Subject: Powered right arm for below-elbow wearers

We run limb-fitting clinics and need a bionic prosthetic arm: a motor-driven right hand of adult medium size, with the forearm and socket that carry it, worked by the wearer's own forearm muscles. Our wearers have one sound hand. We expect to fit 500 a year.

The hand should be no longer than 215 mm from wrist joint to middle fingertip, and no wider than 95 mm across the palm. The whole arm must stay under 1.25 kg. We need 36 N between thumb and two fingers, 26 N in a key grip, and open hand to fist in 1.3 s. A grip must hold when the power is off.

At rest it must bear 152 N on a handle in the closed fingers, with the forearm hanging or level. It must also bear 500 N pushed down through the palm frame, 32 N bending one fingertip back, 44 N sideways on the index tip and 40 N on the thumb tip. An open finger that is knocked shut must give way and recover. The wrist must turn to suit the task, stay put under a full mug (0.3 N m), and let the hand come off without tools.

The pattern limb is 72 mm across the condyles, 62 mm just above them, and ends 80 mm beyond them. Our muscle electrodes measure 27 x 18 x 10 mm. The supply is 7.4 V, and one charge must last 16 hours with 600 grips. Expect sweat in the socket, dust and light rain, but no immersion.

Our own precision machine shop will build it, with castings and mouldings bought in. Nothing that follows a wearer's limb may need tooling. Fitters must be able to change a finger with hex keys and tweezers.

The designer's answer:

**Loads at rest outrun the motors**

The grips are modest, but the resting loads are not. The worst is 32 N bending back an open fingertip. The outer segment is linked to the first, and in the open finger it turns 2.4 times as fast. A load 49 mm above the middle joint of a 41 mm first segment therefore acts on an effective lever of 41 + 2.4 × 49 = 159 mm. The drive pulls 7.65 mm from the knuckle, so it must hold 32 × 159 / 7.65 = 665 N. The handle is milder: 38 N a finger, at most 23 mm from the knuckle. At the wrist, though, 152 N acting 120 mm out gives 18 N m.

**Room for five drives**

Each digit gets its own motor. A 10 mm gearmotor is 34 mm long, and a 36 mm finger segment leaves 28 mm between its joint ears, so the finger drives can't lie in the fingers. Tendons from the forearm would have to cross a wrist that turns and comes apart. So four drives lie side by side in the palm, under knuckles 20.5 to 21.5 mm apart, in tubes of 11.6 mm. The thumb is longer and holds its own drive. No wires enter the fingers.

**A screw that locks**

A free-running screw of the same lead would put 665 × 0.794 / 2π = 84 N mm on a gearmotor that stalls at 78, and would let go without power. A brake would cost length that the palm doesn't have. A 6-32 UNC screw rises at 4.8° and locks itself in grease, even at a friction of 0.10.

The gearmotor gives 78 N mm at stall and the thread passes on 32%, so the nut pulls 2π × 78 × 0.32 / 0.794 = 198 N. On the 9.55 mm crank, 188 N of that make up to 1.8 N m, and I estimate 18 N at each fingertip pad. Free speed is 894 rpm, or 11.8 mm/s, and the 13.5 mm stroke takes 1.14 s. The gearhead is 17:1; at 20:1 it would grip harder but take 1.34 s.

A thrust bearing rated at 1,700 N at rest takes the screw's pull. A brass clevis joins nut and finger, and is meant to break first. Its neck of 1.5 × 2.2 mm sees 665 / 3.3 = 202 MPa at the rated load, and should part near 1,150 N, before bearing or nut suffers.

**One nut bends two joints**

A crossed steel link from the knuckle mount to the outer segment curls the tip as the finger closes. The drive pin has 11.5 mm of free run in its slot, so a knocked finger folds while the nut stays put. A torsion spring on the middle joint brings it back.

Pivot pins are 3 mm hardened stainless in flanged bronze bushes. The 44 N sideways on the index act 86 mm out, on bushes whose middles are 8.2 mm apart: 461 N each, or 55 MPa on 3 × 2.8 mm.

**A thumb for two grips**

Tripod and key grip need the thumb in two places, 68° apart. A sixth gearmotor would add 15 g and its own gearing at the crowded thumb root. The wearer has a sound hand, so the thumb swings by hand between two ball-detent seats. Its own screw drive is limited to 300 N, which on a 12 mm arm gives 3.6 N m and an estimated 28 N at the pad. A Hall switch tells the controller which seat is chosen.

**A wrist that clicks, turns and lets go**

A friction wrist of 34 mm would need about 0.3 / (0.017 × 0.15) = 118 N of steady clamping, and wear or sweat would change it. Instead, three ball plungers act on a hardened ring with 24 seats. At 19 to 28 N and 13.5 mm radius they hold 0.8 to 1.1 N m.

That is enough for a mug. But on a level forearm a 152 N handle in the fist hangs up to 16 mm off the axis, and its 152 × 0.016 = 2.4 N m would turn the wrist. So there is also a lock: a hardened M3 screw with a fluted head, which the sound hand turns in by five turns. Its 2.3 mm pin then stands in one of 24 holes in the hand's plug, one for each seat. The load pushes on it with 2.4 / 0.0155 = 155 N, 5.8 mm in from its thread. At the thread's root that makes 155 × 5.8 / 1.34 = 671 MPa, and the steel yields near 1,300. A nylon patch keeps the screw where it is left. It has to be out before the wrist is turned or the hand taken off.

Three unevenly spaced bayonet pins carry the hand, and meet their keyways only when it is turned half round. There a sprung latch still holds it until a sunk button is pressed. A push of 500 N closes a 0.3 mm gap and lands the hand's plate on a steel ring: 500 N on 172 mm² is 2.9 MPa. Power and signals cross through a four-ring coaxial connector, so the wrist turns without end.

**Hanging the arm on the elbow**

A locking pin under the limb would need the 38 mm between socket and battery, where switch, charging socket and electrode leads go. The socket hangs by two ears instead, which close from 72 to 62 mm above the condyles.

It is a separate inner piece. A 46 mm spigot sits in the forearm's bulkhead, 61 mm from the middle of four M4 screws. With 152 N across the hand the spigot takes 152 × 355 / 61 = 885 N, and each screw about 185 N. Both shells are printed in PA12 to the wearer's shape, so they need no tooling.

**Processes at 500 a year**

- Chassis, knuckle block and the thumb's yoke, bracket and frame are milled from 7075 aluminium. The knuckle block is tilted to each finger for its seat and holes.
- First segments and knuckle mounts come to 2,000 of each a year, which pays for investment casting in A356. The segments' forks are cast wide, with small lands left at the pivots, and only these are milled to the 11.2 mm gap.
- Outer segments are moulded in glass-filled nylon, each with a slot that also cores it. The thumb's shell is of the same nylon; back cover and palm shell are PC-ABS.
- Palm, cuff, gaiter and tip pads are moulded in NBR. The gaiter is a bellows, so that the swinging thumb unfolds it more than it stretches it.
- Coupling links and latch are laser cut from hard stainless strip. Pins, nuts, tubes and the wrist's lock screw are turned.

Motors, thumb drive, bearings, plungers, electrodes, battery, switch and connectors are bought. Both gearmotors are made to order.

**Leads and a day's charge**

One board under the back cover drives all five motors, and each has six leads with its own plug. The thumb's lead is tied to its frame and crosses the thumb's swing and base axes in a slack loop inside the gaiter. A second board under the forearm hatch carries charger and fuses. Encoders and radio are switched off when idle. I estimate 0.65 Ah for the day, from a pack of 1.3 Ah.

**Assembly and service**

Fingers, drives, thumb and wrist are built as units on the bench. The drives go into the knuckle block, then chassis, wrist plug and board follow, then fingers and covers. The forearm is closed through its hatch, and the hand goes on last.

To change a finger, the fitter pulls off the cuff and takes out two cover screws. An E-clip and a slip pin come out between the fingers with tweezers, and one M3 screw frees the finger. That screw leans 17°, so its key passes over the fitted board.

**The brief, line by line**

- Hand length and width: met, 192 of 215 mm and 86 of 95 mm (thumb aside).
- Mass: 1.0 to 1.1 kg by estimate; to be weighed.
- Tripod 36 N, key grip 26 N: 36 and 28 N by estimate; to be tested. If the tripod falls short, the finger motors need more torque.
- Fist in 1.3 s: 1.14 s at free speed; to be tested with covers on.
- Grip without power: met by the locking screws, 4.8° against the 6.6° that a friction of 0.10 holds.
- 152, 500 and 44 N: the bushes' 55 MPa and the wrist plate's 2.9 MPa are well below the yield of phosphor bronze and aluminium. The socket's printed ears, bulkhead and screw seats have to be worked out, then tested on whole arms. On a level forearm the handle's 2.4 N m is more than the plungers' 0.77, and the wrist lock bears it with a margin of nearly two, once the wearer has turned it in.
- 32 N on a fingertip: the clevis has margin, but the 2 mm drive pin has none. Spread over the segment's walls, 665 N bend it to 333 × 3.25 / 0.785 = 1,379 MPa, and it yields near 1,300. It must be thicker, or the walls closer, and then be tested.
- 40 N on the thumb tip: an estimated 425 N on its drive as drawn, against 450 N at rest. With the thumb closed by 24° it is 40 × 124 / 10.4 = 477 N: missed. The drive needs a higher rating or a longer arm, and then a test.
- Knocked finger: gives way by its slot; recovery to be tested, as the spring is light; if it fails, the spring must be stiffer.
- Wrist: about 0.8 N m or more against 0.3, met; comes off without tools, met.
- Limb, electrodes and 7.4 V: met, with 72 and 62 mm inside, 80 mm of depth, windows for 27 × 18 mm and a 7.4 V pack.
- A day's charge: half the pack by estimate; to be tested.
- Sweat, dust, rain: the hatch has a gasket and the electrodes sit in rubber, but the finger joints are open and the charging socket has no cap. A cap and a coating for the control board aren't in the model yet; to be tested.
- No tooling for limb-shaped pieces, finger change with hand tools: met.

Some weak spots stay open. At full grip all five drives run above their continuous rating, so the controller may only pulse them there: for 0.2 s in a tripod, pinch or key grip, and for a time still to be worked out when all five grip. The thumb swing is held by a detent, not a lock: its plunger's 36 to 62 N at 7.8 mm radius hold 0.28 to 0.48 N m, so a sideways push of only 5 to 9 N at the pad, 54 mm out, moves it. I must ask the clinics whether their 40 N also act sideways, as that would take a lock. The thumb bracket has under 1 mm of metal beside its plunger thread, and needs more. As the hand comes off, the latch catches it once more 8 mm out, unless the button stays pressed. The wrist lock helps only when the wearer sets it: without it a heavy handle can turn the wrist and slip from the hand. Whether a lock set by hand will do is also theirs to answer. Turned out about six turns too far, its screw comes away, so it needs a keeper.

design.py (build123d, millimetres) builds the pieces and their assembly, and ends with product, the parts list, where each made piece names the folder of its shop programs. Its other words: bodies: what moves as one, the first standing still; joins: how the copies of a body hold; joints: a tree, each at 0 in the pose drawn; stops: copies that meet at the end of a range; loops: pins that close a linkage; couples: gears, screws, belts and cables; followers: pushed along until they touch; springs: their two ends; order: each copy with the way it comes from, and how far; show: about six seconds of the product at work; stands: false if it is held, hung or bolted down; mounted: what a wall, door or bench holds; slings: cloth or cord fast to two bodies; yearly: how many are made in a year; spec: the ratings, loads, sizes and flows of such a product; turn: leaves its place by turning; aside: pushed off its place meanwhile; drives: what moves each axis; tools: tool points with their payload; harnesses: wires and cables with their ends, holds and runs, cut to length. Part 1 of 4:

FILE: design.py
"""Myoelectric right hand with five motors, on a quick-disconnect wrist and a below-elbow socket."""
import math
from bisect import bisect
from collections import namedtuple
from functools import cache
from itertools import accumulate

from build123d import *


# A hole: its mouth, its way, its diameter and full depth; kind is drill, ream, flat (bottom), cone (90 degrees) or tap.
Bore = namedtuple("Bore", "at along d depth kind thread pitch", defaults=("drill", 0, 0))
UP, DOWN, BACK, FRONT, RIGHT, LEFT = (0, 0, 1), (0, 0, -1), (0, 1, 0), (0, -1, 0), (1, 0, 0), (-1, 0, 0)
COARSE = {2: 0.4, 2.5: 0.45, 3: 0.5, 4: 0.7, 6: 1, 8: 1.25}
STANDING, HANGING = (Align.CENTER, Align.CENTER, Align.MIN), (Align.CENTER, Align.CENTER, Align.MAX)


def tapped(at, along, d, thread, depth=None, pitch=None):
    pitch = pitch or COARSE[d]
    return Bore(at, along, d, depth or thread + 2 * pitch, "tap", thread, pitch)


def spot(frame, x=0, y=0, z=0):
    return tuple((frame * Pos(x, y, z)).position)


def way(frame, direction):
    return tuple(Vector(spot(frame, *direction)) - frame.position)


def polar(r, angle, z=0):
    return r * math.cos(math.radians(angle)), r * math.sin(math.radians(angle)), z


# ---- Hand: heights from the top of the wrist collar, the palm toward -y, the thumb toward +x
FOREARM_L = 295
HAND = Pos(0, 0, FOREARM_L)

# ---- Fingers: (y, z) from the knuckle pivot, z along the open finger
Finger = namedtuple("Finger", "name knuckle fan twist length reach")
LONG, SHORT = 41, 36  # knuckle to middle joint
REACH_LONG, REACH_RING, REACH_LITTLE = 50, 44, 37  # middle joint to tip
FINGERS = [Finger("index", (23.5, 5, 97.5), 1, 0, SHORT, REACH_LONG),
           Finger("middle", (3, 8, 101), -3, 3, LONG, REACH_LONG),
           Finger("ring", (-18.5, 7, 96), -7, 6, LONG, REACH_RING),
           Finger("little", (-39, 3, 90), -11, 10, SHORT, REACH_LITTLE)]
FANS = [Pos(f.knuckle) * Rot(0, f.fan, 0) for f in FINGERS]
KNUCKLES = [fan * Rot(0, 0, f.twist) for fan, f in zip(FANS, FINGERS)]
KNUCKLE_RANGE = 90
LEAN, TIP_BEND, TIP_RISE = 10, 20, 22  # the open middle joint, the fixed last joint, and the tip's height over it
LINK_ROOT, LINK_END = (5, 4.5), (-5.5, 4.5)  # crossed link: from the knuckle, and from the middle joint
CRANK, SLOT_END = (-7, 6.5), (-4.7, 17.8)  # the drive pin runs up its slot when the finger is folded from outside
FOLD_HEEL = (-4, 4.05)  # at 91 degrees two milled heels land on the step of the knuckle block, and clevis and nut stay free
PIVOT_D, DOWEL_D, DOWEL_PRESS, EYE_D = 3, 2, 2.02, 2.1  # the ground pins sit as H7/s6
LINK_PIN_L, ROOT_PIN_L, DRIVE_PIN_L, STOP_PIN_L, KNURL_D, KNURL_L = 10, 8, 14, 23, 2.09, 2
PIN_RUN, PIN_PRESS, PIN_LAND, PIN_HEAD_D, PIN_HEAD_H = 2.96, 3.03, 2, 4.5, 0.6
BUSH_D, BUSH_TIGHT, BUSH_BORE, BUSH_L = 4.5, 0.03, 3.03, 2.8  # pressed in, the bore closes to 3.00 at worst, and leaves the pin 0.04
FLANGE_D, FLANGE_T, FLANGE_SEAT = 6, 0.5, 5  # the bush's flange stops the press, and is the joint's thrust face
FORK_IN, FORK_OUT, ROOT_HALF, ROOT_SLOT, CHANNEL_HALF = 5.6, 7.7, 5.3, 5.3, 3.7
FORK_CAST, CHEEK_LAND, CAST_STOCK = 5.7, 3.2, 0.5  # the forks are cast wide, but for a land at each pivot that is milled to size
EAR_R, ROOT_R, LOBE_R = 4, 4.4, 3
PALM_SIDE, PAD_SEAT, PAD_W, PAD_T, PAD_START, PAD_SHORT_OF = -9.3, -8.7, 8.4, 1, 13.8, 9.5
FLOOR_START, FLOOR_TOP = (-8.1, 12.2), (-7.2, 16.8)  # the floor behind the pad rises beside the drive slot
SLOT_WALL = 1.2  # behind the drive slot
LINK_GROOVE = (3, 13.5)  # in that floor: its width, and its start under the middle joint
SEAM_R, SEAM_PROUD = 0.8, 0.3  # the fine rib along the back of an outer segment
MOUNT_HALF, MOUNT_FOOT, MOUNT_HEEL, MOUNT_SLOT, MOUNT_FLOOR, MOUNT_DOWEL = 4.5, -4.5, 13.4, 2.2, 1.2, 10.1
MOUNT_SCREW_SLANT, MOUNT_SCREW_GRIP = 17, 5.2  # it leans, so that its key passes over the control board
MOUNT_SCREW = Pos(0, 5.9, MOUNT_FOOT) * Rot(MOUNT_SCREW_SLANT, 0, 0)
LINK_T, LINK_EYE_R = 2, 2.3
# Return spring: 12 N mm a radian; 18 N mm and 590 MPa in the open finger, 36 N mm and 1150 MPa in a fist.
# At the knuckle that is 26 and 19 N mm, against 10 N mm from the finger's weight.
SPRING_WIRE, SPRING_R, SPRING_COILS, SPRING_PITCH, SPRING_LEG, SPRING_FREE, SPRING_SLOT = 0.7, 4, 7, 0.73, 9, 85, 6.1
ARBOR_D, ARBOR_BORE, ARBOR_L = 6.6, 3.1, 5.2  # centres the coil on the middle pin
SPRING_LEGS = (0, 14.5)  # where the lower and the upper leg leave the coil, degrees from the back
TIP_PAD_L, TIP_RAMP, TIP_SEAT, TIP_POCKET = 20.5, 12, -1.2, (5, 14.5, 4, -11.4, TIP_BEND)  # pocket: width, length, depth, middle, slant

# ---- Finger drive: heights on its axis, from the knuckle pivot
DRIVE_Y = -8
# The clevis is the overload link. Its neck of 3.3 mm2 bears the rated 666 N and breaks at about 1150 N, before its eyes, the nut or the bearing suffer.
CLEVIS_L, CLEVIS_W, CLEVIS_R, CLEVIS_FORK_R, CLEVIS_GAP, CLEVIS_THROAT = 9.5, 4.2, 1.9, 2.3, 2.1, 3.1
CLEVIS_NECK, CLEVIS_WAIST, CLEVIS_WAIST_R, CLEVIS_NECK_Z = 2.2, 1.5, 2.5, 6
NUT_PIN_D, NUT_PIN_L, NUT_PIN_HEAD = 1.96, 5.5, (3, 0.5)
CLIP_GROOVE_D, CLIP_D, CLIP_T = 1.5, 4, 0.4  # DIN 6799; head and clip pass the tube's bore
NUT_PIN = CRANK[1] - math.sqrt(CLEVIS_L ** 2 - (CRANK[0] - DRIVE_Y) ** 2)
NUT_D, NUT_L, TONGUE_D, TONGUE_T, TONGUE_TOP, TONGUE_FOOT, NUT_BLIND = 6.95, 23.5, 4.8, 2, 2.4, -2.6, 3.7
NUT_COLLAR_D, NUT_COLLAR_L, COLLAR_BORE = 7.7, 1.5, 7.8
SCREW_D, SCREW_LEAD, SCREW_TIP, SCREW_THREAD_L = 3.5, 25.4 / 32, -22.3, 18.9  # 6-32 UNC, steeper than a metric thread
SCREW_HEAD_D, SCREW_HEAD_H, JOURNAL_D, JOURNAL_L = 6.4, 2, 3.98, 1.5
BEARING_TOP, BEARING_BORE, BEARING_D, BEARING_W, RACE_T = -40, 4, 9, 4, 1.2  # thrust ball bearing of the size F4-9
BALL_D, BALL_COUNT, BALL_CIRCLE = 2, 10, 6.6  # a full complement
# The nut's collar meets a shoulder of the tube just past the open finger, where the controller homes it at a third of the current.
# Its foot meets the bearing's standing race just past the fist, with a turn of tapped thread to spare.
NUT_STOPS = (-0.1, NUT_PIN - NUT_L - BEARING_TOP)
TUBE_SHOULDER = NUT_PIN - NUT_L + NUT_COLLAR_L - NUT_STOPS[0]
TANG_T, TANG_W, TANG_DEEP = 1.5, 3.6, 1.4
SPACER_L, SPACER_FLOOR, SPACER_BORE, END_FLOAT = 2.4, 0.8, 3.8, 0.2
MOTOR_D, MOTOR_L, GEARHEAD_L, MOTOR_NOSE, MOTOR_PITCH, MOTOR_FLANGE = 10, 24, 10, 4, 0.5, 2
MOTOR_FACE = BEARING_TOP - BEARING_W - SCREW_HEAD_H - END_FLOAT - SPACER_FLOOR
MOTOR_END = MOTOR_FACE - GEARHEAD_L - MOTOR_L
TUBE_D, TUBE_BORE, TUBE_TOP, TUBE_SEAT, TUBE_SPIGOT, TUBE_THREAD, TUBE_PITCH = 11.6, 7, -11.5, -17, 10.3, 10, 0.5
TUBE_RELIEF, TUBE_FLATS = (9.2, -15.3, 1), (10, -21.5, 5)  # root, lower flank and width; across, middle and width
TUBE_NUT_D, TUBE_NUT_SEAT, TUBE_NUT_SLOT = 12.3, -14, (1.5, 0.7)
TUBE_END = MOTOR_FACE - MOTOR_NOSE
DRIVES = [k * Pos(0, DRIVE_Y, 0) for k in KNUCKLES]

# ---- Knuckle block, in the sloping plane of the covers' rim
RIM_Z, RIM_SLOPE = 84, 7
RIM = Pos(0, 0, RIM_Z) * Rot(0, -RIM_SLOPE, 0)
BLOCK_UNDER, BLOCK_TOP, STEP_Y = -7, 13, -3.9
BLOCK_SPIGOT_Y = 11.5  # the spigot ends where the fingers' screws come out
SEAT_SPANS = [(-10, 19), (-14, 14), (-13, 10), (-17, 10)]  # each finger's seat, across its knuckle
STEP_SPANS = [(-10.5, 19.5), (-14.5, 11), (-11, 10.5), (-17.5, 10.5)]  # and the step in front of it
BAND_RIBS, BAND_RIB_R = [(24.4, 12.9), (3.9, 13.9), (-18.4, 13.7), (-37.6, 12.4)], 8  # each mount runs on down the band as a rib
BLOCK_SCREWS = [(0, -9.65, -7.3, -13.5), (3, 11.3, -6.6, -13.5), (2, 10.75, -7.8, -15)]  # finger, and x, y and seat from its knuckle
LOCATOR_D, LOCATOR_L, LOCATOR_OUT = 2.5, 6, 2  # the dowels of block and yoke, and how far they stand out
BLOCK_DOWELS = [(13, 3.4, BLOCK_UNDER), (-26, 3.4, BLOCK_UNDER)]

# ---- Chassis
CHASSIS_FRONT, CHASSIS_FLOOR, CHASSIS_RIB, CHASSIS_BACK = -13, -11, 2, 8
FOOT_Z, FOOT_TOP, FOOT_HALF = 7, 16.5, 15
HEEL_Y, HEEL_Z = 7, 52  # the ribs stand higher under the block: a 152 N handle pulls on each of its three screws with about 150 N
YOKE_PAD_L, YOKE_PAD_Y = 14.5, -6  # the floor is thick where the thumb's screws enter
WINDOW, WINDOW_D, GROMMET_D = (14.3, 40), 9, 12  # for the thumb's lead


def rib(k, z):
    """(x, z) half way between drive k and the next."""
    xs = [d.position.X + (z - d.position.Z) * math.tan(math.radians(f.fan)) for d, f in zip(DRIVES[k:k + 2], FINGERS[k:k + 2])]
    return round(sum(xs) / 2, 1), z


def motor_nets(digit):
    return [f"{digit}_M1", f"{digit}_M2", "+3V3_SENSORS", "GND", f"{digit}_A", f"{digit}_B"]


BOARD_POSTS, COVER_POST = [rib(0, 66), (-2, 37), rib(2, 60)], rib(1, 72)
BACKING_SCREWS = [COVER_POST, rib(2, 28)]
BOARD_T, BOARD_LOW, POST_D = 1, 35, 5.2
LEAD_NOTCH = (15.3, 4.4)  # x and width
MOTOR_SOCKETS = [*((x, BOARD_LOW + 0.5) for x in (24.2, 6.6, -10.8, -23.5)), (LEAD_NOTCH[0], 53)]  # x and z of their mouths
HALL_SOCKET, WRIST_SOCKET = (25, 51), (-2, 48.4)
HALL_NETS, WRIST_NETS = ["+3V3_SENSORS", "GND", "OPPOSED"], ["+7V4", "+7V4", "GND", "GND", "EMG_OPEN", "EMG_CLOSE"]
BOARD = Plane((0, CHASSIS_BACK, 0), x_dir=LEFT, z_dir=BACK).location

# ---- Covers: rows of z, x from and to, y from and to, fullness, widest line
PARTING, COVER_WALL, CUFF_TOP = 4, 1.6, 18
HEM_R, HEM_T = 22.5, 1.2  # palm and cuff turn in over the rim of the wrist plate
CUFF_SEAM = Pos(0, PARTING, CUFF_TOP) * Rot(1.5, 0, 0)
PALM = [(FOOT_Z, -28, 28, -22, 22.5, 2.4, PARTING), (12, -32.5, 31.5, -24, 23.5, 2.6, PARTING), (24, -38, 35.5, -25, 24, 3, PARTING),
        (40, -41.5, 37, -23, 24, 3.3, PARTING), (57, -44, 37.5, -19.5, 23, 3.7, PARTING), (78, -47, 37.5, -17.5, 21.5, 4, PARTING),
        (94, -48, 37.5, -17, 20.5, 4, PARTING)]
PALM_GROOVES = [(68, 76.5, 79), (61.5, 70.5, 73.5), (55, 64.5, 68), (48.5, 58.5, 62.5), (42, 53, 57), (36, 48, 52)]  # z at x = -42, -10 and 22
BUTTON = Plane((-4, 21.9, 60), x_dir=RIGHT, z_dir=BACK).location * Rot(4, 0, 0)
BUTTON_OVAL, BUTTON_HOLE, SWITCH_H, BUTTON_GAP = (8, 12), 12, 2.5, 0.5
PALM_STUDS, STUD_D, STUD_BARB = [(19, 68), (-14, 66), (-11.5, 46), (-8.5, 25)], 3, 0.4  # (x, z)
# The back cover hooks under the knuckle block, and has two screws behind the cuff, which pulls off.
COVER_TONGUES, COVER_TONGUE, COVER_TONGUE_Y = (14, -27), (6, 1.4, 1.4), 19.3  # across the rim; width, thickness, depth; back face
COVER_SCREWS, COVER_TAB_Y, COVER_TAB_T, COVER_WELL_R = [(12, 12.3), (-12, 12.3)], 19.6, 1.4, 2.1
PALM_LIP = (1, 2.5)  # thickness, and its lap inside the back cover and the cuff
BACKING_WALL, BACKING_FOOT, BACKING_RIM, BACKING_WINDOW, POST_FLOOR = 1.3, 12, 2.2, (-1, 58), 1.2  # the hard shell under the rubber palm

# ---- Thumb: the bracket's y points out from the swing axis; the thumb's z runs along its drive, from the anchor pin
SWING_AT, OPPOSED, SWING_RANGE = (15.5, -25), 11, 68
TRIPOD = -14
LATERAL = TRIPOD + SWING_RANGE
SWING = Pos(*SWING_AT) * Rot(0, 0, 180 + OPPOSED)
BASE_PIVOT, THUMB_LEAN, THUMB_ARM, THUMB_RANGE = (26, 19), 28, 12, (-12, 24)
THUMB_ON_BRACKET = Pos(0, *BASE_PIVOT) * Rot(-THUMB_LEAN, 0, 0) * Pos(0, -THUMB_ARM, 0)
THUMB = SWING * THUMB_ON_BRACKET
THUMB_JOINT, THUMB_LINK_ROOT, THUMB_LINK_END = (1.5, 78), (7.2, -2.4), (7.2, 77.5)
THUMB_REACH, THUMB_BEND, THUMB_PAD_L, THUMB_RAMP = 27, 15, 18.5, 2
THUMB_POCKET = (12, 12.5, 5.5, -10.6, THUMB_BEND)
THUMB_TIP = Pos(0, -5, THUMB_REACH) * Rot(THUMB_BEND, 0, 0)
BRIDGE, BRIDGE_Y, LINK_WAY = (13, 36), (-5.3, 10.3), (3, 5)  # the frame's solid part, and the link's groove in it
THUMB_NUT_L, SPINDLE_D, SPINDLE_LEAD, SPINDLE_L = 16.5, 2.84, 25.4 / 40, 11  # 4-40 UNC
THUMB_NUT_STOPS = (-2.6, 5)  # its collar on a shoulder of the frame, and its end on the drive's nose
THUMB_DRIVE_L, THUMB_NOSE_D, THUMB_NOSE_L, THUMB_OUTLET = 49, 8, 5, (0, -6.3, 24)
COTTER_Y, COTTER_L = 3.5, 14  # two dowels lie across the drive's nose, and take its push and its torque
THUMB_SHELL = [(24, -12.4, 12.4, -10.4, 15, 2.6), (45, -12, 12, -9.9, 14.2, 2.7), (63, -11.5, 11.5, -9, 13, 2.7), (81, -11, 11, -5.8, 12.4, 2.75)]
SHELL_WALL, SHELL_SCREW, SHELL_SCREW_X = 1.4, (2.3, 27.5), 12.2
SHELL_PANEL = (36, 0.35, 4.2)  # the sunk panel on its palm side: where it starts, depth, half its width
SHELL_BEAD = (0.6, 1)  # round its lower rim, behind the mouth of the gaiter
LAND_HALF, LAND_Z = 8.2, (23, 31)  # the frame's raised land under the shell's screws
BRACKET_Z, YOKE_Z, YOKE_WEB = (14.6, 28), (10.6, 33.9), (4, 9.5)
THRUST_GAP, STOP_R, ADJUSTER = 0.2, 6, (4.5, 22)  # the gap holds the bracket's end play and the detent plate's bond line
DETENT_R, DETENT_GAP, DETENT_T = 7.8, 0.2, 2.2  # the plunger stands in the bracket, under a hardened plate
YOKE_SCREWS, YOKE_DOWELS, HALL_AT = [(6.8, 17.5), (6.8, 27.2)], [(6.8, 13.5), (6.8, 31.4)], (14.8, 24)
YOKE_SCREW_SEAT = -32  # their heads lie inside the gaiter
YOKE_NOSE = -33  # the web ends short of the frame of the opposed thumb, closed to its stop
HALL_L, HALL_FACE = 10, -17
# Gaiter: (y, z) of its upper and of its lower seam line, the shift across, and half its width
GAITER = [(-14, 56, -14, 5.5, -4, 16), (-5, 57.2, -5, 3, -3.5, 19.5), (2, 56, 4, 2.5, -2.5, 19.8), (7, 54.5, 14, 3, -1.2, 18.9),
          (10.5, 53.5, 23.5, 7, 0, 17), (13.5, 53, 31.5, 13.5, 0, 16), (16, 53, 37, 22.5, 0, 15.2), (18, 54, 40.5, 33, 0, 14.6), (19.5, 56.7, 44.1, 43.6, 0, 13.5)]
GAITER_WALL, GAITER_ROLL, GAITER_FOLD, GAITER_CREASES = 1.1, 1, (-0.4, 1.4), (0, 0.25, 0.4, 0.56, 0.74, 0.92, 1)  # fold: its crease and its crest

# ---- Wrist
PLATE_D, PLATE_Z, NECK_D, NECK_Z, PILOT_D, PILOT_H = 50, 2, 38, 0.3, 25, 1.5
PLUG_D, PLUG_BORE, PLUG_FLOOR, PLUG_END, WRIST_PLAY = 34, 23.6, -3, -20, 0.08  # quick-disconnect plug
LEAD_IN_DEPTH, LEAD_IN_L = 1.7, 3  # two cones push the latch aside: the plug's end, and the upper flank of its bayonet groove
WRIST_SCREW_R, WRIST_SCREWS = 8.75, (30, 150, 270)
INDEX_R, INDEX_COUNT, INDEX_PLUNGERS = 13.5, 24, (90, 210, 330)
INDEX_RING_D, INDEX_RING_BORE, INDEX_RING_Z, LINER_D = 35.2, 22, (-23.8, -20.3), 36
PLUG_PIN_L, PLUG_PIN_OUT = 6, 2  # three dowels in the plug's end enter the index ring
LATCH_Z, LATCH_T, LATCH_R, LATCH_TRAVEL, LATCH_GROOVE_D, LATCH_NOSE = -5, 1.5, 19.4, 1.9, 30.6, 24.8
# Three pins of the cup run in a groove of the plug, and carry the hand. Unevenly spaced, they meet their keyways only when it is turned half round.
BAYONET_PINS, BAYONET_TURN, BAYONET_Z, BAYONET_PIN_D, BAYONET_PIN_L, BAYONET_TIP = (90, 195, 330), 180, -11.5, 3, 6, 15.2
SEAL_D, SEAL_BORE, SEAL_T, SEAL_SQUEEZE = 20, 6.7, 5, 1.3  # stretched 4% onto the coaxial plug
COLLAR_D, COLLAR_H, COLLAR_SPIGOT, COLLAR_END, COLLAR_GROOVES = 53, 14, 48.6, -31, (-20, -26)
RING_D, RING_END, CUP_D, CUP_END, SLIP = 48, -11, 42.6, -29, 0.1
COLLAR_SCREWS, COLLAR_SCREW_Z, COLLAR_SCREW_SEAT = (-58, 62, 182), -7.8, 26.1
RELEASE_ANGLE, RELEASE_D, RELEASE_L, RELEASE_NOTCH, RELEASE_SLOT = -15, 7, 2.9, 11, 1.7  # the button lies 0.5 under the face of the collar
RELEASE = Rot(0, 0, RELEASE_ANGLE)
LATCH_SPRING_D, LATCH_SPRING_WIRE, LATCH_SPRING_L = 4, 0.5, 5.8  # 5 N at rest, 9 N where the latch lets go
# Wrist lock: a hand screw in the retaining ring, drawn turned out. Turned in until its head meets the collar, its pin stands in a hole of the plug.
LOCK_ANGLE, LOCK_Z, LOCK_TRAVEL, LOCK_D, LOCK_THREAD_L, LOCK_L = 30, -7.5, 2.6, 3, 8.3, 11.9
LOCK_PIN_D, LOCK_HEAD_D, LOCK_HEAD_H, LOCK_HOLE_D, LOCK_LIFT = 2.3, 9, 3.5, 2.8, 0.15  # the holes lie higher than the pin, as a push lowers the hand by 0.3
COAX_PIN_D, COAX_NECK_D, COAX_NECK_PITCH, COAX_THREAD = 7, 8, 0.75, 10
PLUNGERS = {6: (14, 3.5, 0.9), 8: (16, 4.5, 1.1)}  # thread: length, ball, and how far the ball stands out in its seat

# ---- Forearm: rows as for the covers
FOREARM = [(-270, -31, 48, -43, 43, 2.1), (-246, -30, 47, -42.5, 42.5, 2.1), (-222, -30, 46, -41.5, 41.5, 2.1), (-198, -31.5, 45.5, -40, 40, 2.1), (-170, -33, 44.5, -38, 38, 2.1),
           (-144, -34, 42.5, -36, 36, 2.1), (-116, -34, 39, -34.5, 34.5, 2.1), (-94, -32.5, 36.5, -33, 33, 2), (-60, -30.5, 32, -30.5, 30.5, 2),
           (-28, -28.3, 28.3, -28, 28, 2), (-COLLAR_H, -27, 27, -27, 27, 2)]
# The socket is 72 wide inside at the elbow's condyles. Its two ears close to 62 above them, and the arm hangs by these.
SOCKET = [(-316, -26, 43, -40, 40, 2.1), (-282, -26, 43, -33.5, 33.5, 2.1), (-270, -26.5, 43.5, -36.5, 36.5, 2.1), (-256, -26.5, 43.5, -38.5, 38.5, 2.1),
          (-238, -26.5, 43, -36, 36, 2.1), (-220, -26.5, 42.5, -30.5, 30.5, 2.3), (-202, -26, 41, -29, 29, 2.4), (-173, -25, 39.5, -28, 28, 2.4)]
FOREARM_WALL, ELBOW_X, SOCKET_DOME = 2.5, 7.5, 16
ROLL_R, ROLL_PROUD = 3.5, 1  # the socket's rolled brim, and how far it stands in from the wall
EAR_END = ROLL_R + 0.1 - FOREARM_L
BRIM = [(-45, -254, 0), (-16, -257, 12), (-4, -267, 14), (21, -267, 14), (35, -232, 12), (60, -229, 0)]  # (x, z, radius)
SOCKET_BRIM = [(-45, -258, 0), (-19, -261, 8), (-11, EAR_END, 14), (26, EAR_END, 14), (37, -237, 8), (60, -234, 0)]
# A spigot on the socket's dome sits in a bulkhead of the shell, 60 from four screws in flanged sleeve nuts.
SPIGOT_D, SPIGOT_Z, SPIGOT_L, SPIGOT_PLAY = 46, -171, 6, 0.2
SOCKET_SCREWS = [Pos(x, side * y, z) * Rot(0, 0, side * angle) * Rot(0, 90, 0) for x, y, z, angle in ((33, 31.5, -226.5, 47), (-14.1, 34.6, -244, 128)) for side in (1, -1)]
CABLE_WAY_Y, CABLE_WAY_D = 30.5, 9  # the electrodes' plugs pass the bulkhead
SOCKET_BOSS, SOCKET_GRIP = 2.8, 5.5  # under a screw's head: the socket's face, and the nut's seat
SLEEVE_NUT_D, SLEEVE_NUT_L, SLEEVE_NUT_HEAD, SOCKET_WASHER = 6, 5, (12, 1.5), (4.3, 9, 0.8)
ELECTRODE, ELECTRODE_R, ELECTRODE_Z, ELECTRODE_FACE = (18, 27, 10), 2, -206, 25.5  # 27 x 18 x 10 myoelectrode
HOLDER_WALL, HOLDER_SQUEEZE, HOLDER_Z = 2, 0.4, (2, 6)  # its rubber holder
ELECTRODES = [Plane((ELBOW_X, s * ELECTRODE_FACE, ELECTRODE_Z), x_dir=(-s, 0, 0), z_dir=(0, s, 0)).location for s in (1, -1)]
SWITCH = Pos(5.5, 0, -162) * Rot(0, 0, -20) * Pos(37.8, 0, 0) * Rot(0, 86, 0)
CHARGER = Pos(4.5, 0, -147) * Rot(0, 0, -27) * Pos(37.3, 0, 0) * Rot(0, 85, 0)
PANEL_T = 3
BATTERY, BATTERY_Y, HATCH_Z = (35, 13, 70), -13.5, -98  # two cells of 70 x 35 x 6
HATCH_SIZE, HATCH_X, STRAP_SCREW_X, STRAP_T = (50, 88, 12), 2, 21, 1.5  # the clear opening and its corners
HATCH_DECK = Plane((HATCH_X, 13.8, HATCH_Z), x_dir=RIGHT, z_dir=BACK).location * Rot(5, 0, 0)  # the flat ledge round it
GASKET_W, GASKET_T, GASKET_SQUEEZE = 3, 2, 0.6
HATCH_SCREWS, HATCH_EAR_R = [(HATCH_X, 25.6, HATCH_Z + 52), (HATCH_X, 32.7, HATCH_Z - 52)], 5  # on the lugs' faces, outside the gasket
CUSHION, CUSHION_SQUEEZE = (32, 12, 3), 1  # foam between strap and battery
BATTERY_BACK = BATTERY_Y + BATTERY[1] / 2
STRAP_Y = BATTERY_BACK + CUSHION[2] - CUSHION_SQUEEZE
POWER_BOARD_SIZE, POWER_BOARD_Y, POWER_POSTS = (48, 50, 1.6), 2, [(x * STRAP_SCREW_X, z * 15) for x in (1, -1) for z in (1, -1)]  # under the hatch
POWER_BOARD = Plane((HATCH_X, POWER_BOARD_Y, HATCH_Z), x_dir=LEFT, z_dir=BACK).location
POWER_ROW, BATTERY_PIN, SWITCH_PIN, COAX_PIN = 15.8, -13, -10, 4  # the Micro-Fit sockets: how far their pins stand from the middle, and x of each pin 1
POWER_PEGS = [(x, side * (POWER_ROW + 4.32)) for x, side in ((BATTERY_PIN + 3, 1), (SWITCH_PIN - 1.5, -1), (COAX_PIN + 2.15, 1), (COAX_PIN + 6.85, 1))]
BATTERY_NETS, SWITCH_NETS, JACK_NETS, COAX_NETS = ["PACK", "NTC", "GND"], ["SWITCHED", "FUSED"], ["JACK", "GND"], ["+7V4", "GND", "EMG_OPEN", "EMG_CLOSE"]


def electrode_nets(name):
    return ["ELECTRODES", "GND", f"EMG_{name}"]


# ======== Sketches and lofts
FRONT_BACK = Plane((0, 0, 0), x_dir=UP, z_dir=BACK)  # rows run up, and part between palm and back
SIDE_SIDE = Plane((0, 0, 0), x_dir=UP, z_dir=LEFT)  # rows run up, and part between the sides


def belt(*wheels):
    """The face inside a belt that runs anticlockwise round (x, y, r); a negative r is a hollow, 0 a corner."""
    runs = []
    for (x0, y0, r0), (x1, y1, r1) in zip(wheels, wheels[1:] + wheels[:1]):
        out = math.atan2(y1 - y0, x1 - x0) - math.acos((r0 - r1) / math.hypot(x1 - x0, y1 - y0))
        normal = Vector(math.cos(out), math.sin(out))
        runs.append((Vector(x0, y0) + normal * r0, Vector(x1, y1) + normal * r1))
    edges = []
    for (a, b), (c, _) in zip(runs, runs[1:] + runs[:1]):
        edges.append(Edge.make_line(a, b))
        if (c - b).length > 1e-6:
            edges.append(Edge.make_tangent_arc(b, b - a, c))
    return Face(Wire(edges))


def outline(*corners):
    """The face inside anticlockwise corners (x, y) or (x, y, fillet radius)."""
    wheels = []
    for before, (x, y, *r), after in zip(corners[-1:] + corners[:-1], corners, corners[1:] + corners[:1]):
        here, r = Vector(x, y), sum(r)
        a, b = (Vector(before[:2]) - here).normalized(), (Vector(after[:2]) - here).normalized()
        centre = here + (a + b) * (r / a.cross(b).length) if r else here
        wheels.append((centre.X, centre.Y, math.copysign(r, b.cross(a).Z)))
    return belt(*wheels)


def across(profile, half, mode=Mode.ADD):
    """Extrudes a side profile (y, z) to both sides."""
    return extrude(Plane.YZ.offset(-half) * profile, 2 * half, dir=RIGHT, mode=mode)


def turned(*corners, mode=Mode.ADD):
    """Revolves a half section (radius, z) about z."""
    return revolve(Plane.XZ * outline(*corners), Axis.Z, mode=mode)


def grooves(sizes):
    for root, z, wide in sizes:
        turned((root / 2, z), (30, z), (30, z + wide), (root / 2, z + wide), mode=Mode.SUBTRACT)


def hole_solid(h):
    r, core = h.d / 2, (h.d - h.pitch) / 2
    flank = {"flat": [(r, h.depth), (0, h.depth)], "cone": [(0, r)],
             "ream": [(r, h.depth), (r - 0.1, h.depth), (r - 0.1, h.depth + 0.5), (0, h.depth + 0.5 + 0.6 * (r - 0.1))],
             "tap": [(r, h.thread), (core, h.thread), (core, h.depth), (0, h.depth + 0.6 * core)]}.get(h.kind, [(r, h.depth), (0, h.depth + 0.6 * r)])
    half = Face(Wire.make_polygon([(x, 0, z) for x, z in [(0, -0.5), (r, -0.5), (r, 0), *flank]]))
    return Plane(h.at, z_dir=h.along) * Solid.revolve(half, 360, Axis.Z).clean()


def drill(holes):
    for h in holes:
        add(hole_solid(h), mode=Mode.SUBTRACT)


def cross_hole(at, d, half, kind="ream"):
    return Bore((half, *at), LEFT, d, 2 * half + 0.5, kind)


def section(x, y0, y1, z0, z1, n, mid, slope, side):
    """The outline across X at x. n: 2 an ellipse, 3 full, 6 nearly square. Both halves lean in from mid by slope, the draft."""
    y, half, edges = (y0 + y1) / 2, (y1 - y0) / 2, []
    for high, power in zip((z1 - mid, z0 - mid), n if isinstance(n, tuple) else (n, n)):
        lean = slope * abs(high)
        turns = [k * math.pi / 400 for k in range(401)]
        rise = [abs(math.sin(t)) ** (2 / power) if 0 < k < 400 else 0 for k, t in enumerate(turns)]
        fine = [(y + (half - lean * r) * math.copysign(abs(math.cos(t)) ** (2 / power), math.cos(t)), mid + high * r) for t, r in zip(turns, rise)]
        run = [0, *accumulate(math.dist(a, b) for a, b in zip(fine, fine[1:]))]
        points = [Vector(x, *fine[0])]
        for s in (run[-1] * k / 12 for k in range(1, 12)):
            i = bisect(run, s) - 1
            points.append(Vector(x, *(a + (b - a) * (s - run[i]) / (run[i + 1] - run[i]) for a, b in zip(fine[i], fine[i + 1]))))
        ways = [Vector(0, -lean, sign * high).normalized() * (run[-1] / 12) for sign in (1, -1)]
        edges.append(Edge.make_spline([*points, Vector(x, *fine[-1])], ways, parameters=list(range(13)), scale=False))
    return Wire([edges[side < 0], Edge.make_line((x, y0, mid), (x, y1, mid))] if side else edges)


def even(rows, count):
    """Rows at even steps, on curves that pass through the given ones and never overshoot them."""
    steps = [math.hypot(b[0] - a[0], max(abs(v - u) for u, v in zip(a[1:5], b[1:5]))) for a, b in zip(rows, rows[1:])]
    rates = [[(v - u) / h for u, v in zip(a, b)] for a, b, h in zip(rows, rows[1:], steps)]
    slopes = [rates[0], *([2 * p * q / (p + q) if p * q > 0 else 0 for p, q in zip(a, b)] for a, b in zip(rates, rates[1:])), rates[-1]]
    out = []
    for i in range(count):
        s, k = i * sum(steps) / (count - 1), 0
        while k < len(steps) - 1 and s > steps[k]:
            s, k = s - steps[k], k + 1
        t, h = s / steps[k], steps[k]
        out.append([(1 + 2 * t) * (1 - t) ** 2 * a + t * (1 - t) ** 2 * h * p + t * t * (3 - 2 * t) * b + t * t * (t - 1) * h * q
                    for a, b, p, q in zip(rows[k], rows[k + 1], slopes[k], slopes[k + 1])])
    return out


def inside(rows, wall, past=1):
    """The rows of the room within a wall; it runs out past both ends."""
    near = list(zip([rows[0], *rows], [*rows[1:], rows[-1]]))
    out = [[r[0], *(r[i] + wall * math.hypot(1, (b[i] - a[i]) / (b[0] - a[0])) * (1 if i % 2 else -1) for i in range(1, 5)), *r[5:]] for r, (a, b) in zip(rows, near)]
    out[0][0] -= past
    out[-1][0] += past
    return out


def domed(rows, depth, drift=0):
    """Closes the last row by a dome of that depth, whose middle moves across by drift for each mm of rise."""
    x, y0, y1, z0, z1, n = rows[-1]
    cap = []
    for f in (1, 0.97, 0.9, 0.8, 0.65, 0.5, 0.3, 0.12):
        short = depth * (1 - math.sqrt(1 - f * f))
        y, z = (y0 + y1) / 2 - drift * short, (z0 + z1) / 2
        cap.append((x - short, y - f * (y1 - y0) / 2, y + f * (y1 - y0) / 2, z - f * (z1 - z0) / 2, z + f * (z1 - z0) / 2, n))
    return [*rows[:-1], *cap]


def body(rows, side=0, draft=1.5, at=FRONT_BACK, count=20, below=None):
    """A smooth solid through rows; side 1 or -1 gives the half above or below the widest line, below another fullness there."""
    rows = even([(*r[:6], r[6] if len(r) > 6 else (r[3] + r[4]) / 2) for r in rows], count)
    return Solid.make_loft([at * section(*r[:5], (r[5], below or r[5]), r[6], math.tan(math.radians(draft)), side) for r in rows])


def above(frame, z=0):
    """All that lies over that height of a frame."""
    return frame * Solid.make_box(200, 200, 100, Plane((-100, -100, z)))


# ======== Fingers
def proximal_rooms(length):
    """The hollows of a first segment: those that open to the palm, the one that opens to the back, and the link's tunnel, which opens to both ends."""
    groove, short_of = LINK_GROOVE
    with BuildPart() as lands:
        with Locations(*[(side * (FORK_IN - CAST_STOCK + 1), 0, z) for side in (1, -1) for z in (CHEEK_LAND - 6, length - CHEEK_LAND + 6)]):
            Box(2, 70, 12)
    with BuildPart() as palm_side:
        across(outline((-30, 2), (-4.3, 2), (-4.3, FLOOR_START[1]), (-30, FLOOR_START[1])), CHANNEL_HALF)
        across(outline((-30, PAD_START), (PAD_SEAT, PAD_START), (PAD_SEAT, length), (-30, length)), PAD_W / 2 + 0.1)
        across(outline((-30, length - 8.3), (-5, length - 8.3), (8, length - 5.4), (8, length + 8), (-30, length + 8)), FORK_CAST)
        add(lands.part, mode=Mode.SUBTRACT)
    with BuildPart() as back_side:
        extrude(Plane.XZ.offset(4.3) * outline((-FORK_CAST, -8), (FORK_CAST, -8), (FORK_CAST, 14.5, 3.5), (-FORK_CAST, 14.5, 3.5)), 30, dir=BACK)
        across(belt((*CRANK, EYE_D / 2 + SLOT_WALL), (*SLOT_END, EYE_D / 2 + SLOT_WALL)), FORK_OUT, Mode.SUBTRACT)
        add(lands.part, mode=Mode.SUBTRACT)
    with BuildPart() as tunnel:
        extrude(Pos(0, 0, -20) * outline((-CHANNEL_HALF, -30), (CHANNEL_HALF, -30), (CHANNEL_HALF, 4.8, 2.4), (-CHANNEL_HALF, 4.8, 2.4)), length + 40)
        across(outline((FLOOR_START[0], -20), (8, -20), (8, length + 20), (FLOOR_TOP[0], length + 20), FLOOR_TOP, FLOOR_START), FORK_IN, Mode.INTERSECT)
        fillet([e for e in tunnel.edges() if abs(e.center().X) > 1 and e.center().Y < FLOOR_TOP[0] + 0.1], 0.6)
        across(outline((FLOOR_TOP[0], length - short_of), (0, length), (0, length + 20), (PAD_SEAT, length + 20), (PAD_SEAT, length - PAD_SHORT_OF - 1.5),
                       (FLOOR_START[0], length - PAD_SHORT_OF - 1.5)), groove / 2)
    return palm_side.part, back_side.part, tunnel.part


def proximal_holes(length):
    return [h for z in (0, length) for h in (Bore((9, 0, z), LEFT, 5, 9 - FORK_OUT, "flat"), cross_hole((0, z), PIVOT_D, 9))]


@cache
def proximal_casting(length):
    widths = [(-5, 8.6), (3, 8.6), (12, 7.5), (length - 17, 6.4), (length - 11, 7), (length - 6, 8.1), (length + 5, 8.1)]
    heel = FOLD_HEEL[1] - CAST_STOCK
    with BuildPart() as p:
        add(body([(z, -w, w, -17, 6.8, 2.8, 0.3) for z, w in widths], below=4))
        across(belt((0, 0, 3.8), (9.8, 5, -6), (8, 13.5, 0), (8, length - 7, 0), (6, length - 4, -2), (0, length, EAR_R), (-7, length - 5, -3),
                    (PALM_SIDE + 1, length - 9.8, 1), (PALM_SIDE + 1.5, heel + 1.5, 1.5), (-4.8, heel - 1, -1)), 10, Mode.INTERSECT)
        for room in proximal_rooms(length):
            add(room, mode=Mode.SUBTRACT)
    return p.part


def drive_slot():
    return belt((*CRANK, EYE_D / 2), (*SLOT_END, EYE_D / 2))


def heel_cut():
    y, z = FOLD_HEEL
    return outline((-13, z - 2.2), (y, z - 2.2, 0.8), (y, z, 0.8), (-13, z))


def cheek_cuts(length):
    """The gaps between the thrust faces of the two forks, seen from the back."""
    end = CHEEK_LAND + 2.1
    gap = outline((-FORK_IN, -12), (FORK_IN, -12), (FORK_IN, end, 2.1), (-FORK_IN, end, 2.1))
    return [Plane.XZ.offset(EAR_R + 0.1) * place * gap for place in (Pos(), Pos(0, length) * Rot(0, 0, 180))]


def proximal(length):
    with BuildPart() as p:
        add(proximal_casting(length))
        across(drive_slot(), 10, Mode.SUBTRACT)
        across(heel_cut(), 10, Mode.SUBTRACT)
        for gap in cheek_cuts(length):
            extrude(gap, 15, dir=BACK, mode=Mode.SUBTRACT)
        drill(proximal_holes(length))
    return p.part


def make_long_proximal():
    return proximal(LONG)


def make_short_proximal():
    return proximal(SHORT)


def finger_pad_outline(length):
    top = length - PAD_SHORT_OF - PAD_START
    return (-PAD_W / 2, 0, 0.5), (PAD_W / 2, 0, 0.5), (PAD_W / 2, top, 0.5), (-PAD_W / 2, top, 0.5)


def finger_pad(length):
    with BuildPart() as p:
        extrude(outline(*finger_pad_outline(length)), PAD_T)
    return p.part


def make_long_finger_pad():
    return finger_pad(LONG)


def make_short_finger_pad():
    return finger_pad(SHORT)


def spine(reach, z):
    """y of the outer segment's middle line."""
    bend = reach - TIP_RISE
    return -min(z, bend) * math.tan(math.radians(LEAN)) - max(z - bend, 0) * math.tan(math.radians(LEAN + TIP_BEND))


def tip_frame(reach):
    return Pos(0, spine(reach, reach), reach) * Rot(LEAN + TIP_BEND, 0, 0)


@cache
def distal_skin(reach):
    bend = reach - TIP_RISE
    stations = [(-5, 10.5, 5.5, 6.5, 3.6), (5, 8.5, 6.2, 6.6, 3.2), (bend / 2 + 3, 6.6, 6.3, 6.5, 2.7), (bend, 6, 6.6, 6.1, 2.5),
                (bend + 5, 6.2, 6.4, 5.8, 2.4), (bend + 11, 6.8, 6, 6, 2.4), (reach, 6.4, 5.8, 5.8, 2.3)]  # z, to the palm, to the back, half width, fullness
    rows = [(z, spine(reach, z) - front, spine(reach, z) + back, -w, w, n) for z, front, back, w, n in stations]
    return body(domed(rows, 5.5, -0.35), at=SIDE_SIDE, count=34)


def pad_seat(length, ramp):
    """What a pad takes off a tip, in the tip's frame."""
    with BuildPart() as p:
        across(outline((-20, -length - ramp), (TIP_SEAT, -length, 1.5), (TIP_SEAT, 8), (-20, 8)), 13)
    return p.part


def pad_pocket(size, play=0):
    wide, long, deep, middle, slant = size
    with BuildPart() as p:
        for y in (0, deep - play):
            with BuildSketch(Plane((0, TIP_SEAT + y, middle - y * math.tan(math.radians(slant))), x_dir=RIGHT, z_dir=BACK)):
                RectangleRounded(wide - play - y / 10, long - play - y / 10, 0.4 * wide - y / 20)
        loft()
    return p.part


def distal_core(reach):
    """The slot for link and spring, which runs on as the segment's hollow."""
    end, half = reach - TIP_RISE + 3, SPRING_SLOT / 2
    with BuildPart() as p:
        across(outline((-14, -30), (9, -30), (9, 3), (4.4, 3), (3.3, 12), (3.2, end - 5), (1, end), (-3.2, end), (-3.6, 9), (-14, 9)), 4)
        extrude(Plane.XZ * outline((-half - 0.3, -30), (half + 0.3, -30), (half - 0.4, 40), (-half + 0.4, 40)), 20, both=True, mode=Mode.INTERSECT)
    return Rot(LEAN, 0, 0) * p.part


def flange_seats(at, d=FLANGE_D + 0.3):
    return [Bore((side * ROOT_HALF, *at), (-side, 0, 0), d, ROOT_HALF - FLANGE_SEAT, "flat") for side in (1, -1)]


def narrow_root(profile):
    """Thins the root of an outer segment to enter its fork, and sinks a seat for each bush's flange."""
    for side in (1, -1):
        extrude(Plane.YZ.offset(side * ROOT_HALF) * profile, 8, dir=(side, 0, 0), mode=Mode.SUBTRACT)
    drill(flange_seats((0, 0)))


def root_holes(link_end):
    return [cross_hole((0, 0), BUSH_D, FORK_OUT), cross_hole(link_end, DOWEL_D, ROOT_HALF)]


def distal_seam(reach):
    """Runs up the back from the joint, and sinks away before the nail."""
    top = reach - TIP_RISE + 9
    hits = [max(distal_skin(reach).find_intersection_points(Axis((0.1, -30, top * k / 10), BACK)), key=lambda hit: hit[0].Y)[0] for k in range(11)]
    path = Edge.make_spline([Vector(0, at.Y - SEAM_R + SEAM_PROUD * (1 if k < 10 else -1), at.Z) for k, at in enumerate(hits)])
    return Solid.sweep(Face(Wire.make_circle(SEAM_R, Plane(path @ 0, x_dir=RIGHT, z_dir=path % 0))), path)


def distal_moulding(reach):
    with BuildPart() as p:
        add(distal_skin(reach))
        add(distal_seam(reach))
        across(belt((0, 0, ROOT_R), (8, 9, 0), (8, 60, 0), (-30, 60, 0), (-30, 14, 0), (-9.5, 14, 0), (*LINK_END, LOBE_R)), 10, Mode.INTERSECT)
        narrow_root(outline((-14, -8), (9, -8), (9, 4), (0, 4.6, 4), (-4.5, 8.4, 4), (-14, 8.4)))
        add(distal_core(reach), mode=Mode.SUBTRACT)
        add(tip_frame(reach) * pad_seat(TIP_PAD_L, TIP_RAMP), mode=Mode.SUBTRACT)
        add(tip_frame(reach) * pad_pocket(TIP_POCKET), mode=Mode.SUBTRACT)
        with Locations(tip_frame(reach) * Pos(0, -3.8, -12.5)):  # crease at the nail's root
            Torus(9, 1.2, mode=Mode.SUBTRACT)
    return p.part


def distal(reach):
    with BuildPart() as p:
        add(distal_moulding(reach))
        drill(root_holes(LINK_END))
    return p.part


def make_long_distal():
    return distal(REACH_LONG)


def make_ring_distal():
    return distal(REACH_RING)


def make_little_distal():
    return distal(REACH_LITTLE)


def make_tip_pad():
    with BuildPart() as p:
        add(tip_frame(REACH_LONG).inverse() * distal_skin(REACH_LONG))
        add(pad_seat(TIP_PAD_L, TIP_RAMP), mode=Mode.INTERSECT)
        add(pad_pocket(TIP_POCKET, 0.1))
        face = [min(p.part.find_intersection_points(Axis((0, 0, -6.5 - 2.2 * k), FRONT)), key=lambda hit: hit[0].Y)[0] for k in range(5)]
        with Locations(*[point - Vector(0, 0.3, 0) for point in face]):  # grip ridges
            Cylinder(0.7, 14, rotation=(0, 90, 0), mode=Mode.SUBTRACT)
    return p.part


def link_span(length):
    return math.dist(LINK_ROOT, (LINK_END[0], length + LINK_END[1]))


def link_outline(span):
    """It bends round the return spring, and round the clevis of a folded finger."""
    return belt((0, 0, LINK_EYE_R), (-2.3, 24.4, 4), (3.9, span - 5.8, -4.6), (0, span, LINK_EYE_R), (0.6, span - 5.6, 4.3), (-3.8, 23.8, -3), (-2.4, 4.3, -2))


def link_holes(span):
    return [cross_hole((0, z), EYE_D, LINK_T / 2) for z in (0, span)]


def link(profile, span):
    with BuildPart() as p:
        across(profile(span), LINK_T / 2)
        drill(link_holes(span))
    return p.part


def make_long_link():
    return link(link_outline, link_span(LONG))


def make_short_link():
    return link(link_outline, link_span(SHORT))


MOUNT_CROSS_HOLES = [cross_hole((0, 0), BUSH_D, ROOT_HALF), cross_hole(LINK_ROOT, DOWEL_D, ROOT_HALF)]
MOUNT_FACES = flange_seats((0, 0), FLANGE_D + 1)
MOUNT_FOOT_HOLES = [Bore((0, MOUNT_DOWEL, MOUNT_FOOT), UP, DOWEL_D, 3, "ream")]
MOUNT_THREAD = tapped(spot(MOUNT_SCREW), way(MOUNT_SCREW, UP), 3, 5.6)


def mount_casting(stock=0):
    with BuildPart() as p:
        across(belt((-3.3, -8, 0), (MOUNT_HEEL + 0.4, -8, 0), (MOUNT_HEEL - 14, MOUNT_FOOT - 1.5, 14), (*LINK_ROOT, 3.4), (0, 0, 3.5)), MOUNT_HALF)
        fillet([e for e in p.edges() if abs(e.center().X) > 1 and e.center().Z > -7], 1.8)
        Cylinder(3.2, 2 * ROOT_HALF, rotation=(0, 90, 0))
        split(bisect_by=Plane.XY.offset(MOUNT_FOOT - stock))
    return p.part

def make_knuckle_mount():
    """A piece of its own, so that its cross holes can be reamed and pinned"""
    with BuildPart() as p:
        add(mount_casting())
        with Locations((0, 0, MOUNT_FLOOR)):
            Box(MOUNT_SLOT, 30, 10, align=STANDING, mode=Mode.SUBTRACT)
        drill([*MOUNT_CROSS_HOLES, *MOUNT_FACES, *MOUNT_FOOT_HOLES, MOUNT_THREAD])
    return p.part


def pin_section(length):
    return [(0, -length), (PIN_RUN / 2 - 0.3, -length), (PIN_RUN / 2, 0.5 - length), (PIN_RUN / 2, -PIN_LAND - 0.1), (PIN_PRESS / 2, -PIN_LAND + 0.1),
            (PIN_PRESS / 2, 0), (PIN_HEAD_D / 2, 0), (PIN_HEAD_D / 2, PIN_HEAD_H), (0, PIN_HEAD_H)]


PIVOT_PIN = pin_section(2 * FORK_OUT + 0.3)
BUSH = [(BUSH_BORE / 2, -FLANGE_T), (FLANGE_D / 2, -FLANGE_T), (FLANGE_D / 2, 0), ((BUSH_D + BUSH_TIGHT) / 2, 0), ((BUSH_D + BUSH_TIGHT) / 2, BUSH_L - FLANGE_T - 0.3),
        (BUSH_D / 2 - 0.1, BUSH_L - FLANGE_T), (BUSH_BORE / 2, BUSH_L - FLANGE_T)]


def make_pivot_pin():
    with BuildPart() as p:
        turned(*PIVOT_PIN)
    return p.part


KNURLED_PIN = [(0, 0), (DOWEL_D / 2 - 0.2, 0), (DOWEL_D / 2, 0.4), (DOWEL_D / 2, LINK_PIN_L - KNURL_L), (KNURL_D / 2, LINK_PIN_L - KNURL_L + 0.2),
               (KNURL_D / 2, LINK_PIN_L), (0, LINK_PIN_L)]


def make_knurled_pin():
    """The link's pin in a nylon segment. A straight knurl on the end that goes in last bites into the cheek."""
    with BuildPart() as p:
        turned(*KNURLED_PIN)
    return p.part


def ground_pin_section(length):
    return [(0, 0), (DOWEL_D / 2 - 0.2, 0), (DOWEL_PRESS / 2, 0.4), (DOWEL_PRESS / 2, length), (0, length)]


def ground_pin(length):
    with BuildPart() as p:
        turned(*ground_pin_section(length))
    return p.part


def make_link_root_pin():
    return ground_pin(ROOT_PIN_L)


def make_anchor_pin():
    return ground_pin(LINK_PIN_L)


def make_drive_pin():
    return ground_pin(DRIVE_PIN_L)


NUT_PIN_SECTION = [(0, -NUT_PIN_L), (NUT_PIN_D / 2 - 0.6, -NUT_PIN_L), (NUT_PIN_D / 2, 0.3 - NUT_PIN_L), (NUT_PIN_D / 2, 0), (NUT_PIN_HEAD[0] / 2, 0),
                   (NUT_PIN_HEAD[0] / 2, NUT_PIN_HEAD[1]), (0, NUT_PIN_HEAD[1])]
CLIP_GROOVE = (CLIP_GROOVE_D, -CLEVIS_W - CLIP_T - 0.08, CLIP_T + 0.05)


def make_nut_pin():
    """A slip pin with a clip: tweezers take it out, between the fingers."""
    with BuildPart() as p:
        turned(*NUT_PIN_SECTION)
        grooves([CLIP_GROOVE])
    return p.part


def make_swing_stop_pin():
    return ground_pin(STOP_PIN_L)


def make_pivot_bush():
    """Greased bronze: 17 MPa in a full grip, and 55 MPa under the rated loads at rest."""
    with BuildPart() as p:
        turned(*BUSH)
    return p.part


def spring_path():
    """The wire's middle line: the lower leg, the coils about x, the upper leg."""
    turns = SPRING_COILS + (SPRING_LEGS[1] - SPRING_LEGS[0]) / 360
    start = Pos(-turns * SPRING_PITCH / 2, 0, 0) * Rot(SPRING_LEGS[0], 0, 0) * Plane.YZ.location
    step = turns / 14
    coils = [start * Pos(0, 0, k * step * SPRING_PITCH) * Rot(0, 0, 360 * k * step) * Edge.make_helix(SPRING_PITCH, step * SPRING_PITCH, SPRING_R) for k in range(14)]
    first, last = coils[0], coils[-1]
    lower, upper = (Vector(spot(Rot(angle, 0, 0), z=SPRING_LEG)) for angle in SPRING_LEGS)
    return [Edge.make_spline([first @ 0 - lower, first @ 0], [lower.normalized(), first % 0]), *coils, Edge.make_spline([last @ 1, last @ 1 + upper], [last % 1, upper.normalized()])]


def make_return_spring():
    path = spring_path()
    with BuildPart() as p:
        with BuildSketch(Plane(path[0] @ 0, z_dir=path[0] % 0)):
            Circle(SPRING_WIRE / 2)
        sweep(path=Wire(path))
    return p.part


def make_spring_arbor():
    return sleeve(ARBOR_BORE, ARBOR_D, ARBOR_L)


# ======== Finger drive
CLEVIS_HOLLOWS = [(side * (CLEVIS_WAIST / 2 + CLEVIS_WAIST_R), CLEVIS_NECK_Z, -CLEVIS_WAIST_R) for side in (1, -1)]
CLEVIS_OUTLINE = ((0, 0, CLEVIS_FORK_R), CLEVIS_HOLLOWS[0], (0, CLEVIS_L, CLEVIS_R), CLEVIS_HOLLOWS[1])
CLEVIS_HOLES = [cross_hole((0, z), DOWEL_D, CLEVIS_W / 2) for z in (0, CLEVIS_L)]
CLEVIS_NECK_CUTS = [Bore((side * (CLEVIS_NECK / 2 + 1.5), CLEVIS_R, CLEVIS_NECK_Z), FRONT, 3, 2 * CLEVIS_R + 0.3, "flat") for side in (1, -1)]


def make_clevis_link():
    with BuildPart() as p:
        across(belt(*CLEVIS_OUTLINE), CLEVIS_W / 2)
        with Locations((0, 0, CLEVIS_THROAT)):
            Box(CLEVIS_GAP, 6, 6, align=HANGING, mode=Mode.SUBTRACT)
        drill(CLEVIS_HOLES + CLEVIS_NECK_CUTS)
    return p.part


def nut_section(length):
    r, collar = NUT_D / 2, NUT_COLLAR_D / 2
    return [(0, -length), (collar - 0.3, -length), (collar, 0.3 - length), (collar, NUT_COLLAR_L - length), (r, NUT_COLLAR_L - length), (r, TONGUE_FOOT - 0.4),
            (r - 0.4, TONGUE_FOOT), (TONGUE_D / 2, TONGUE_FOOT), (TONGUE_D / 2, TONGUE_TOP - 1.3), (TONGUE_D / 2 - 1.3, TONGUE_TOP), (0, TONGUE_TOP)]


def nut_thread(length, d, lead):
    return tapped((0, 0, -length), UP, d, length - NUT_BLIND - 1.5 * lead, length - NUT_BLIND + 0.1, lead)


NUT_EYE = cross_hole((0, 0), EYE_D, TONGUE_T / 2)


def lead_nut(length, d, lead):
    with BuildPart() as p:
        turned(*nut_section(length))
        with Locations(*[(side * (TONGUE_T / 2 + 2), 0, TONGUE_FOOT) for side in (1, -1)]):
            Box(4, 8, 6, align=STANDING, mode=Mode.SUBTRACT)
        drill([NUT_EYE, nut_thread(length, d, lead)])
    return p.part


def make_finger_nut():
    return lead_nut(NUT_L, SCREW_D, SCREW_LEAD)


SCREW_HEAD, JOURNAL_TOP = BEARING_TOP - BEARING_W - SCREW_HEAD_H, BEARING_TOP - BEARING_W + JOURNAL_L
LEAD_SCREW = [(0, SCREW_HEAD), (SCREW_HEAD_D / 2, SCREW_HEAD), (SCREW_HEAD_D / 2, BEARING_TOP - BEARING_W), (JOURNAL_D / 2, BEARING_TOP - BEARING_W),
              (JOURNAL_D / 2, JOURNAL_TOP), (SCREW_D / 2, JOURNAL_TOP + 0.3), (SCREW_D / 2, SCREW_TIP - 0.4), (SCREW_D / 2 - 0.3, SCREW_TIP), (0, SCREW_TIP)]


def make_lead_screw():
    with BuildPart() as p:
        turned(*LEAD_SCREW)
        with Locations((0, 0, SCREW_HEAD)):  # slot for the gearhead's tang
            Box(TANG_T, 8, TANG_DEEP, align=STANDING, mode=Mode.SUBTRACT)
    return p.part


TUBE_OUTSIDE = [(TUBE_D / 2, TUBE_END), (TUBE_D / 2, TUBE_SEAT), (TUBE_SPIGOT / 2 - 0.02, TUBE_SEAT), (TUBE_SPIGOT / 2 - 0.02, TUBE_RELIEF[1] - 0.3),
                (TUBE_THREAD / 2, TUBE_RELIEF[1]), (TUBE_THREAD / 2, TUBE_TOP - 0.3), (TUBE_THREAD / 2 - 0.3, TUBE_TOP)]
TUBE_INSIDE = [(BEARING_D / 2, BEARING_TOP), (BEARING_D / 2, MOTOR_FACE + 2.2),
               ((MOTOR_D - MOTOR_PITCH) / 2, MOTOR_FACE + 1.8), ((MOTOR_D - MOTOR_PITCH) / 2, TUBE_END)]
TUBE_TAP_L = MOTOR_NOSE + 1


def make_drive_tube():
    """Guides and stops the nut, seats the thrust bearing and carries the gearmotor."""
    flats, middle, wide = TUBE_FLATS
    with BuildPart() as p:
        turned(*TUBE_OUTSIDE, (TUBE_BORE / 2, TUBE_TOP), (TUBE_BORE / 2, TUBE_SHOULDER), (COLLAR_BORE / 2, TUBE_SHOULDER), (COLLAR_BORE / 2, BEARING_TOP), *TUBE_INSIDE)
        grooves([TUBE_RELIEF])
        drill([Bore((0, 0, TUBE_END), UP, MOTOR_D, TUBE_TAP_L, "flat")])
        with Locations(*[(side * (flats / 2 + 1), 0, middle) for side in (1, -1)]):  # for a spanner
            Box(2, TUBE_D, wide, mode=Mode.SUBTRACT)
    return p.part


def make_tube_nut():
    """Draws the tube against the block, once the drive is turned so that its leads face the board."""
    with BuildPart() as p:
        turned((TUBE_THREAD / 2, TUBE_NUT_SEAT), (TUBE_NUT_D / 2, TUBE_NUT_SEAT), (TUBE_NUT_D / 2, TUBE_TOP), (TUBE_THREAD / 2, TUBE_TOP))
        with Locations((0, 0, TUBE_TOP)):  # for a tube key
            Box(2 * TUBE_NUT_D, *TUBE_NUT_SLOT, align=HANGING, mode=Mode.SUBTRACT)
    return p.part


SPACER_OUTSIDE = [((MOTOR_D - MOTOR_PITCH) / 2 - 0.05, 0), ((MOTOR_D - MOTOR_PITCH) / 2 - 0.05, 1.5), (BEARING_D / 2 - 0.4, SPACER_L)]
SPACER_INSIDE = [(SCREW_HEAD_D / 2 + 0.04, SPACER_L), (SCREW_HEAD_D / 2 + 0.04, SPACER_FLOOR)]


def make_bearing_spacer():
    """A bronze cup under the screw's head. It leads a push into the gearhead's case, and the tang stays clear of it: 290 N is 17 MPa."""
    with BuildPart() as p:
        turned((SPACER_BORE / 2, 0), *SPACER_OUTSIDE, *SPACER_INSIDE, (SPACER_BORE / 2, SPACER_FLOOR))
    return p.part


def sleeve(bore, d, length):
    with BuildPart() as p:
        Cylinder(d / 2, length, align=STANDING)
        Cylinder(bore / 2, length, align=STANDING, mode=Mode.SUBTRACT)
    return p.part
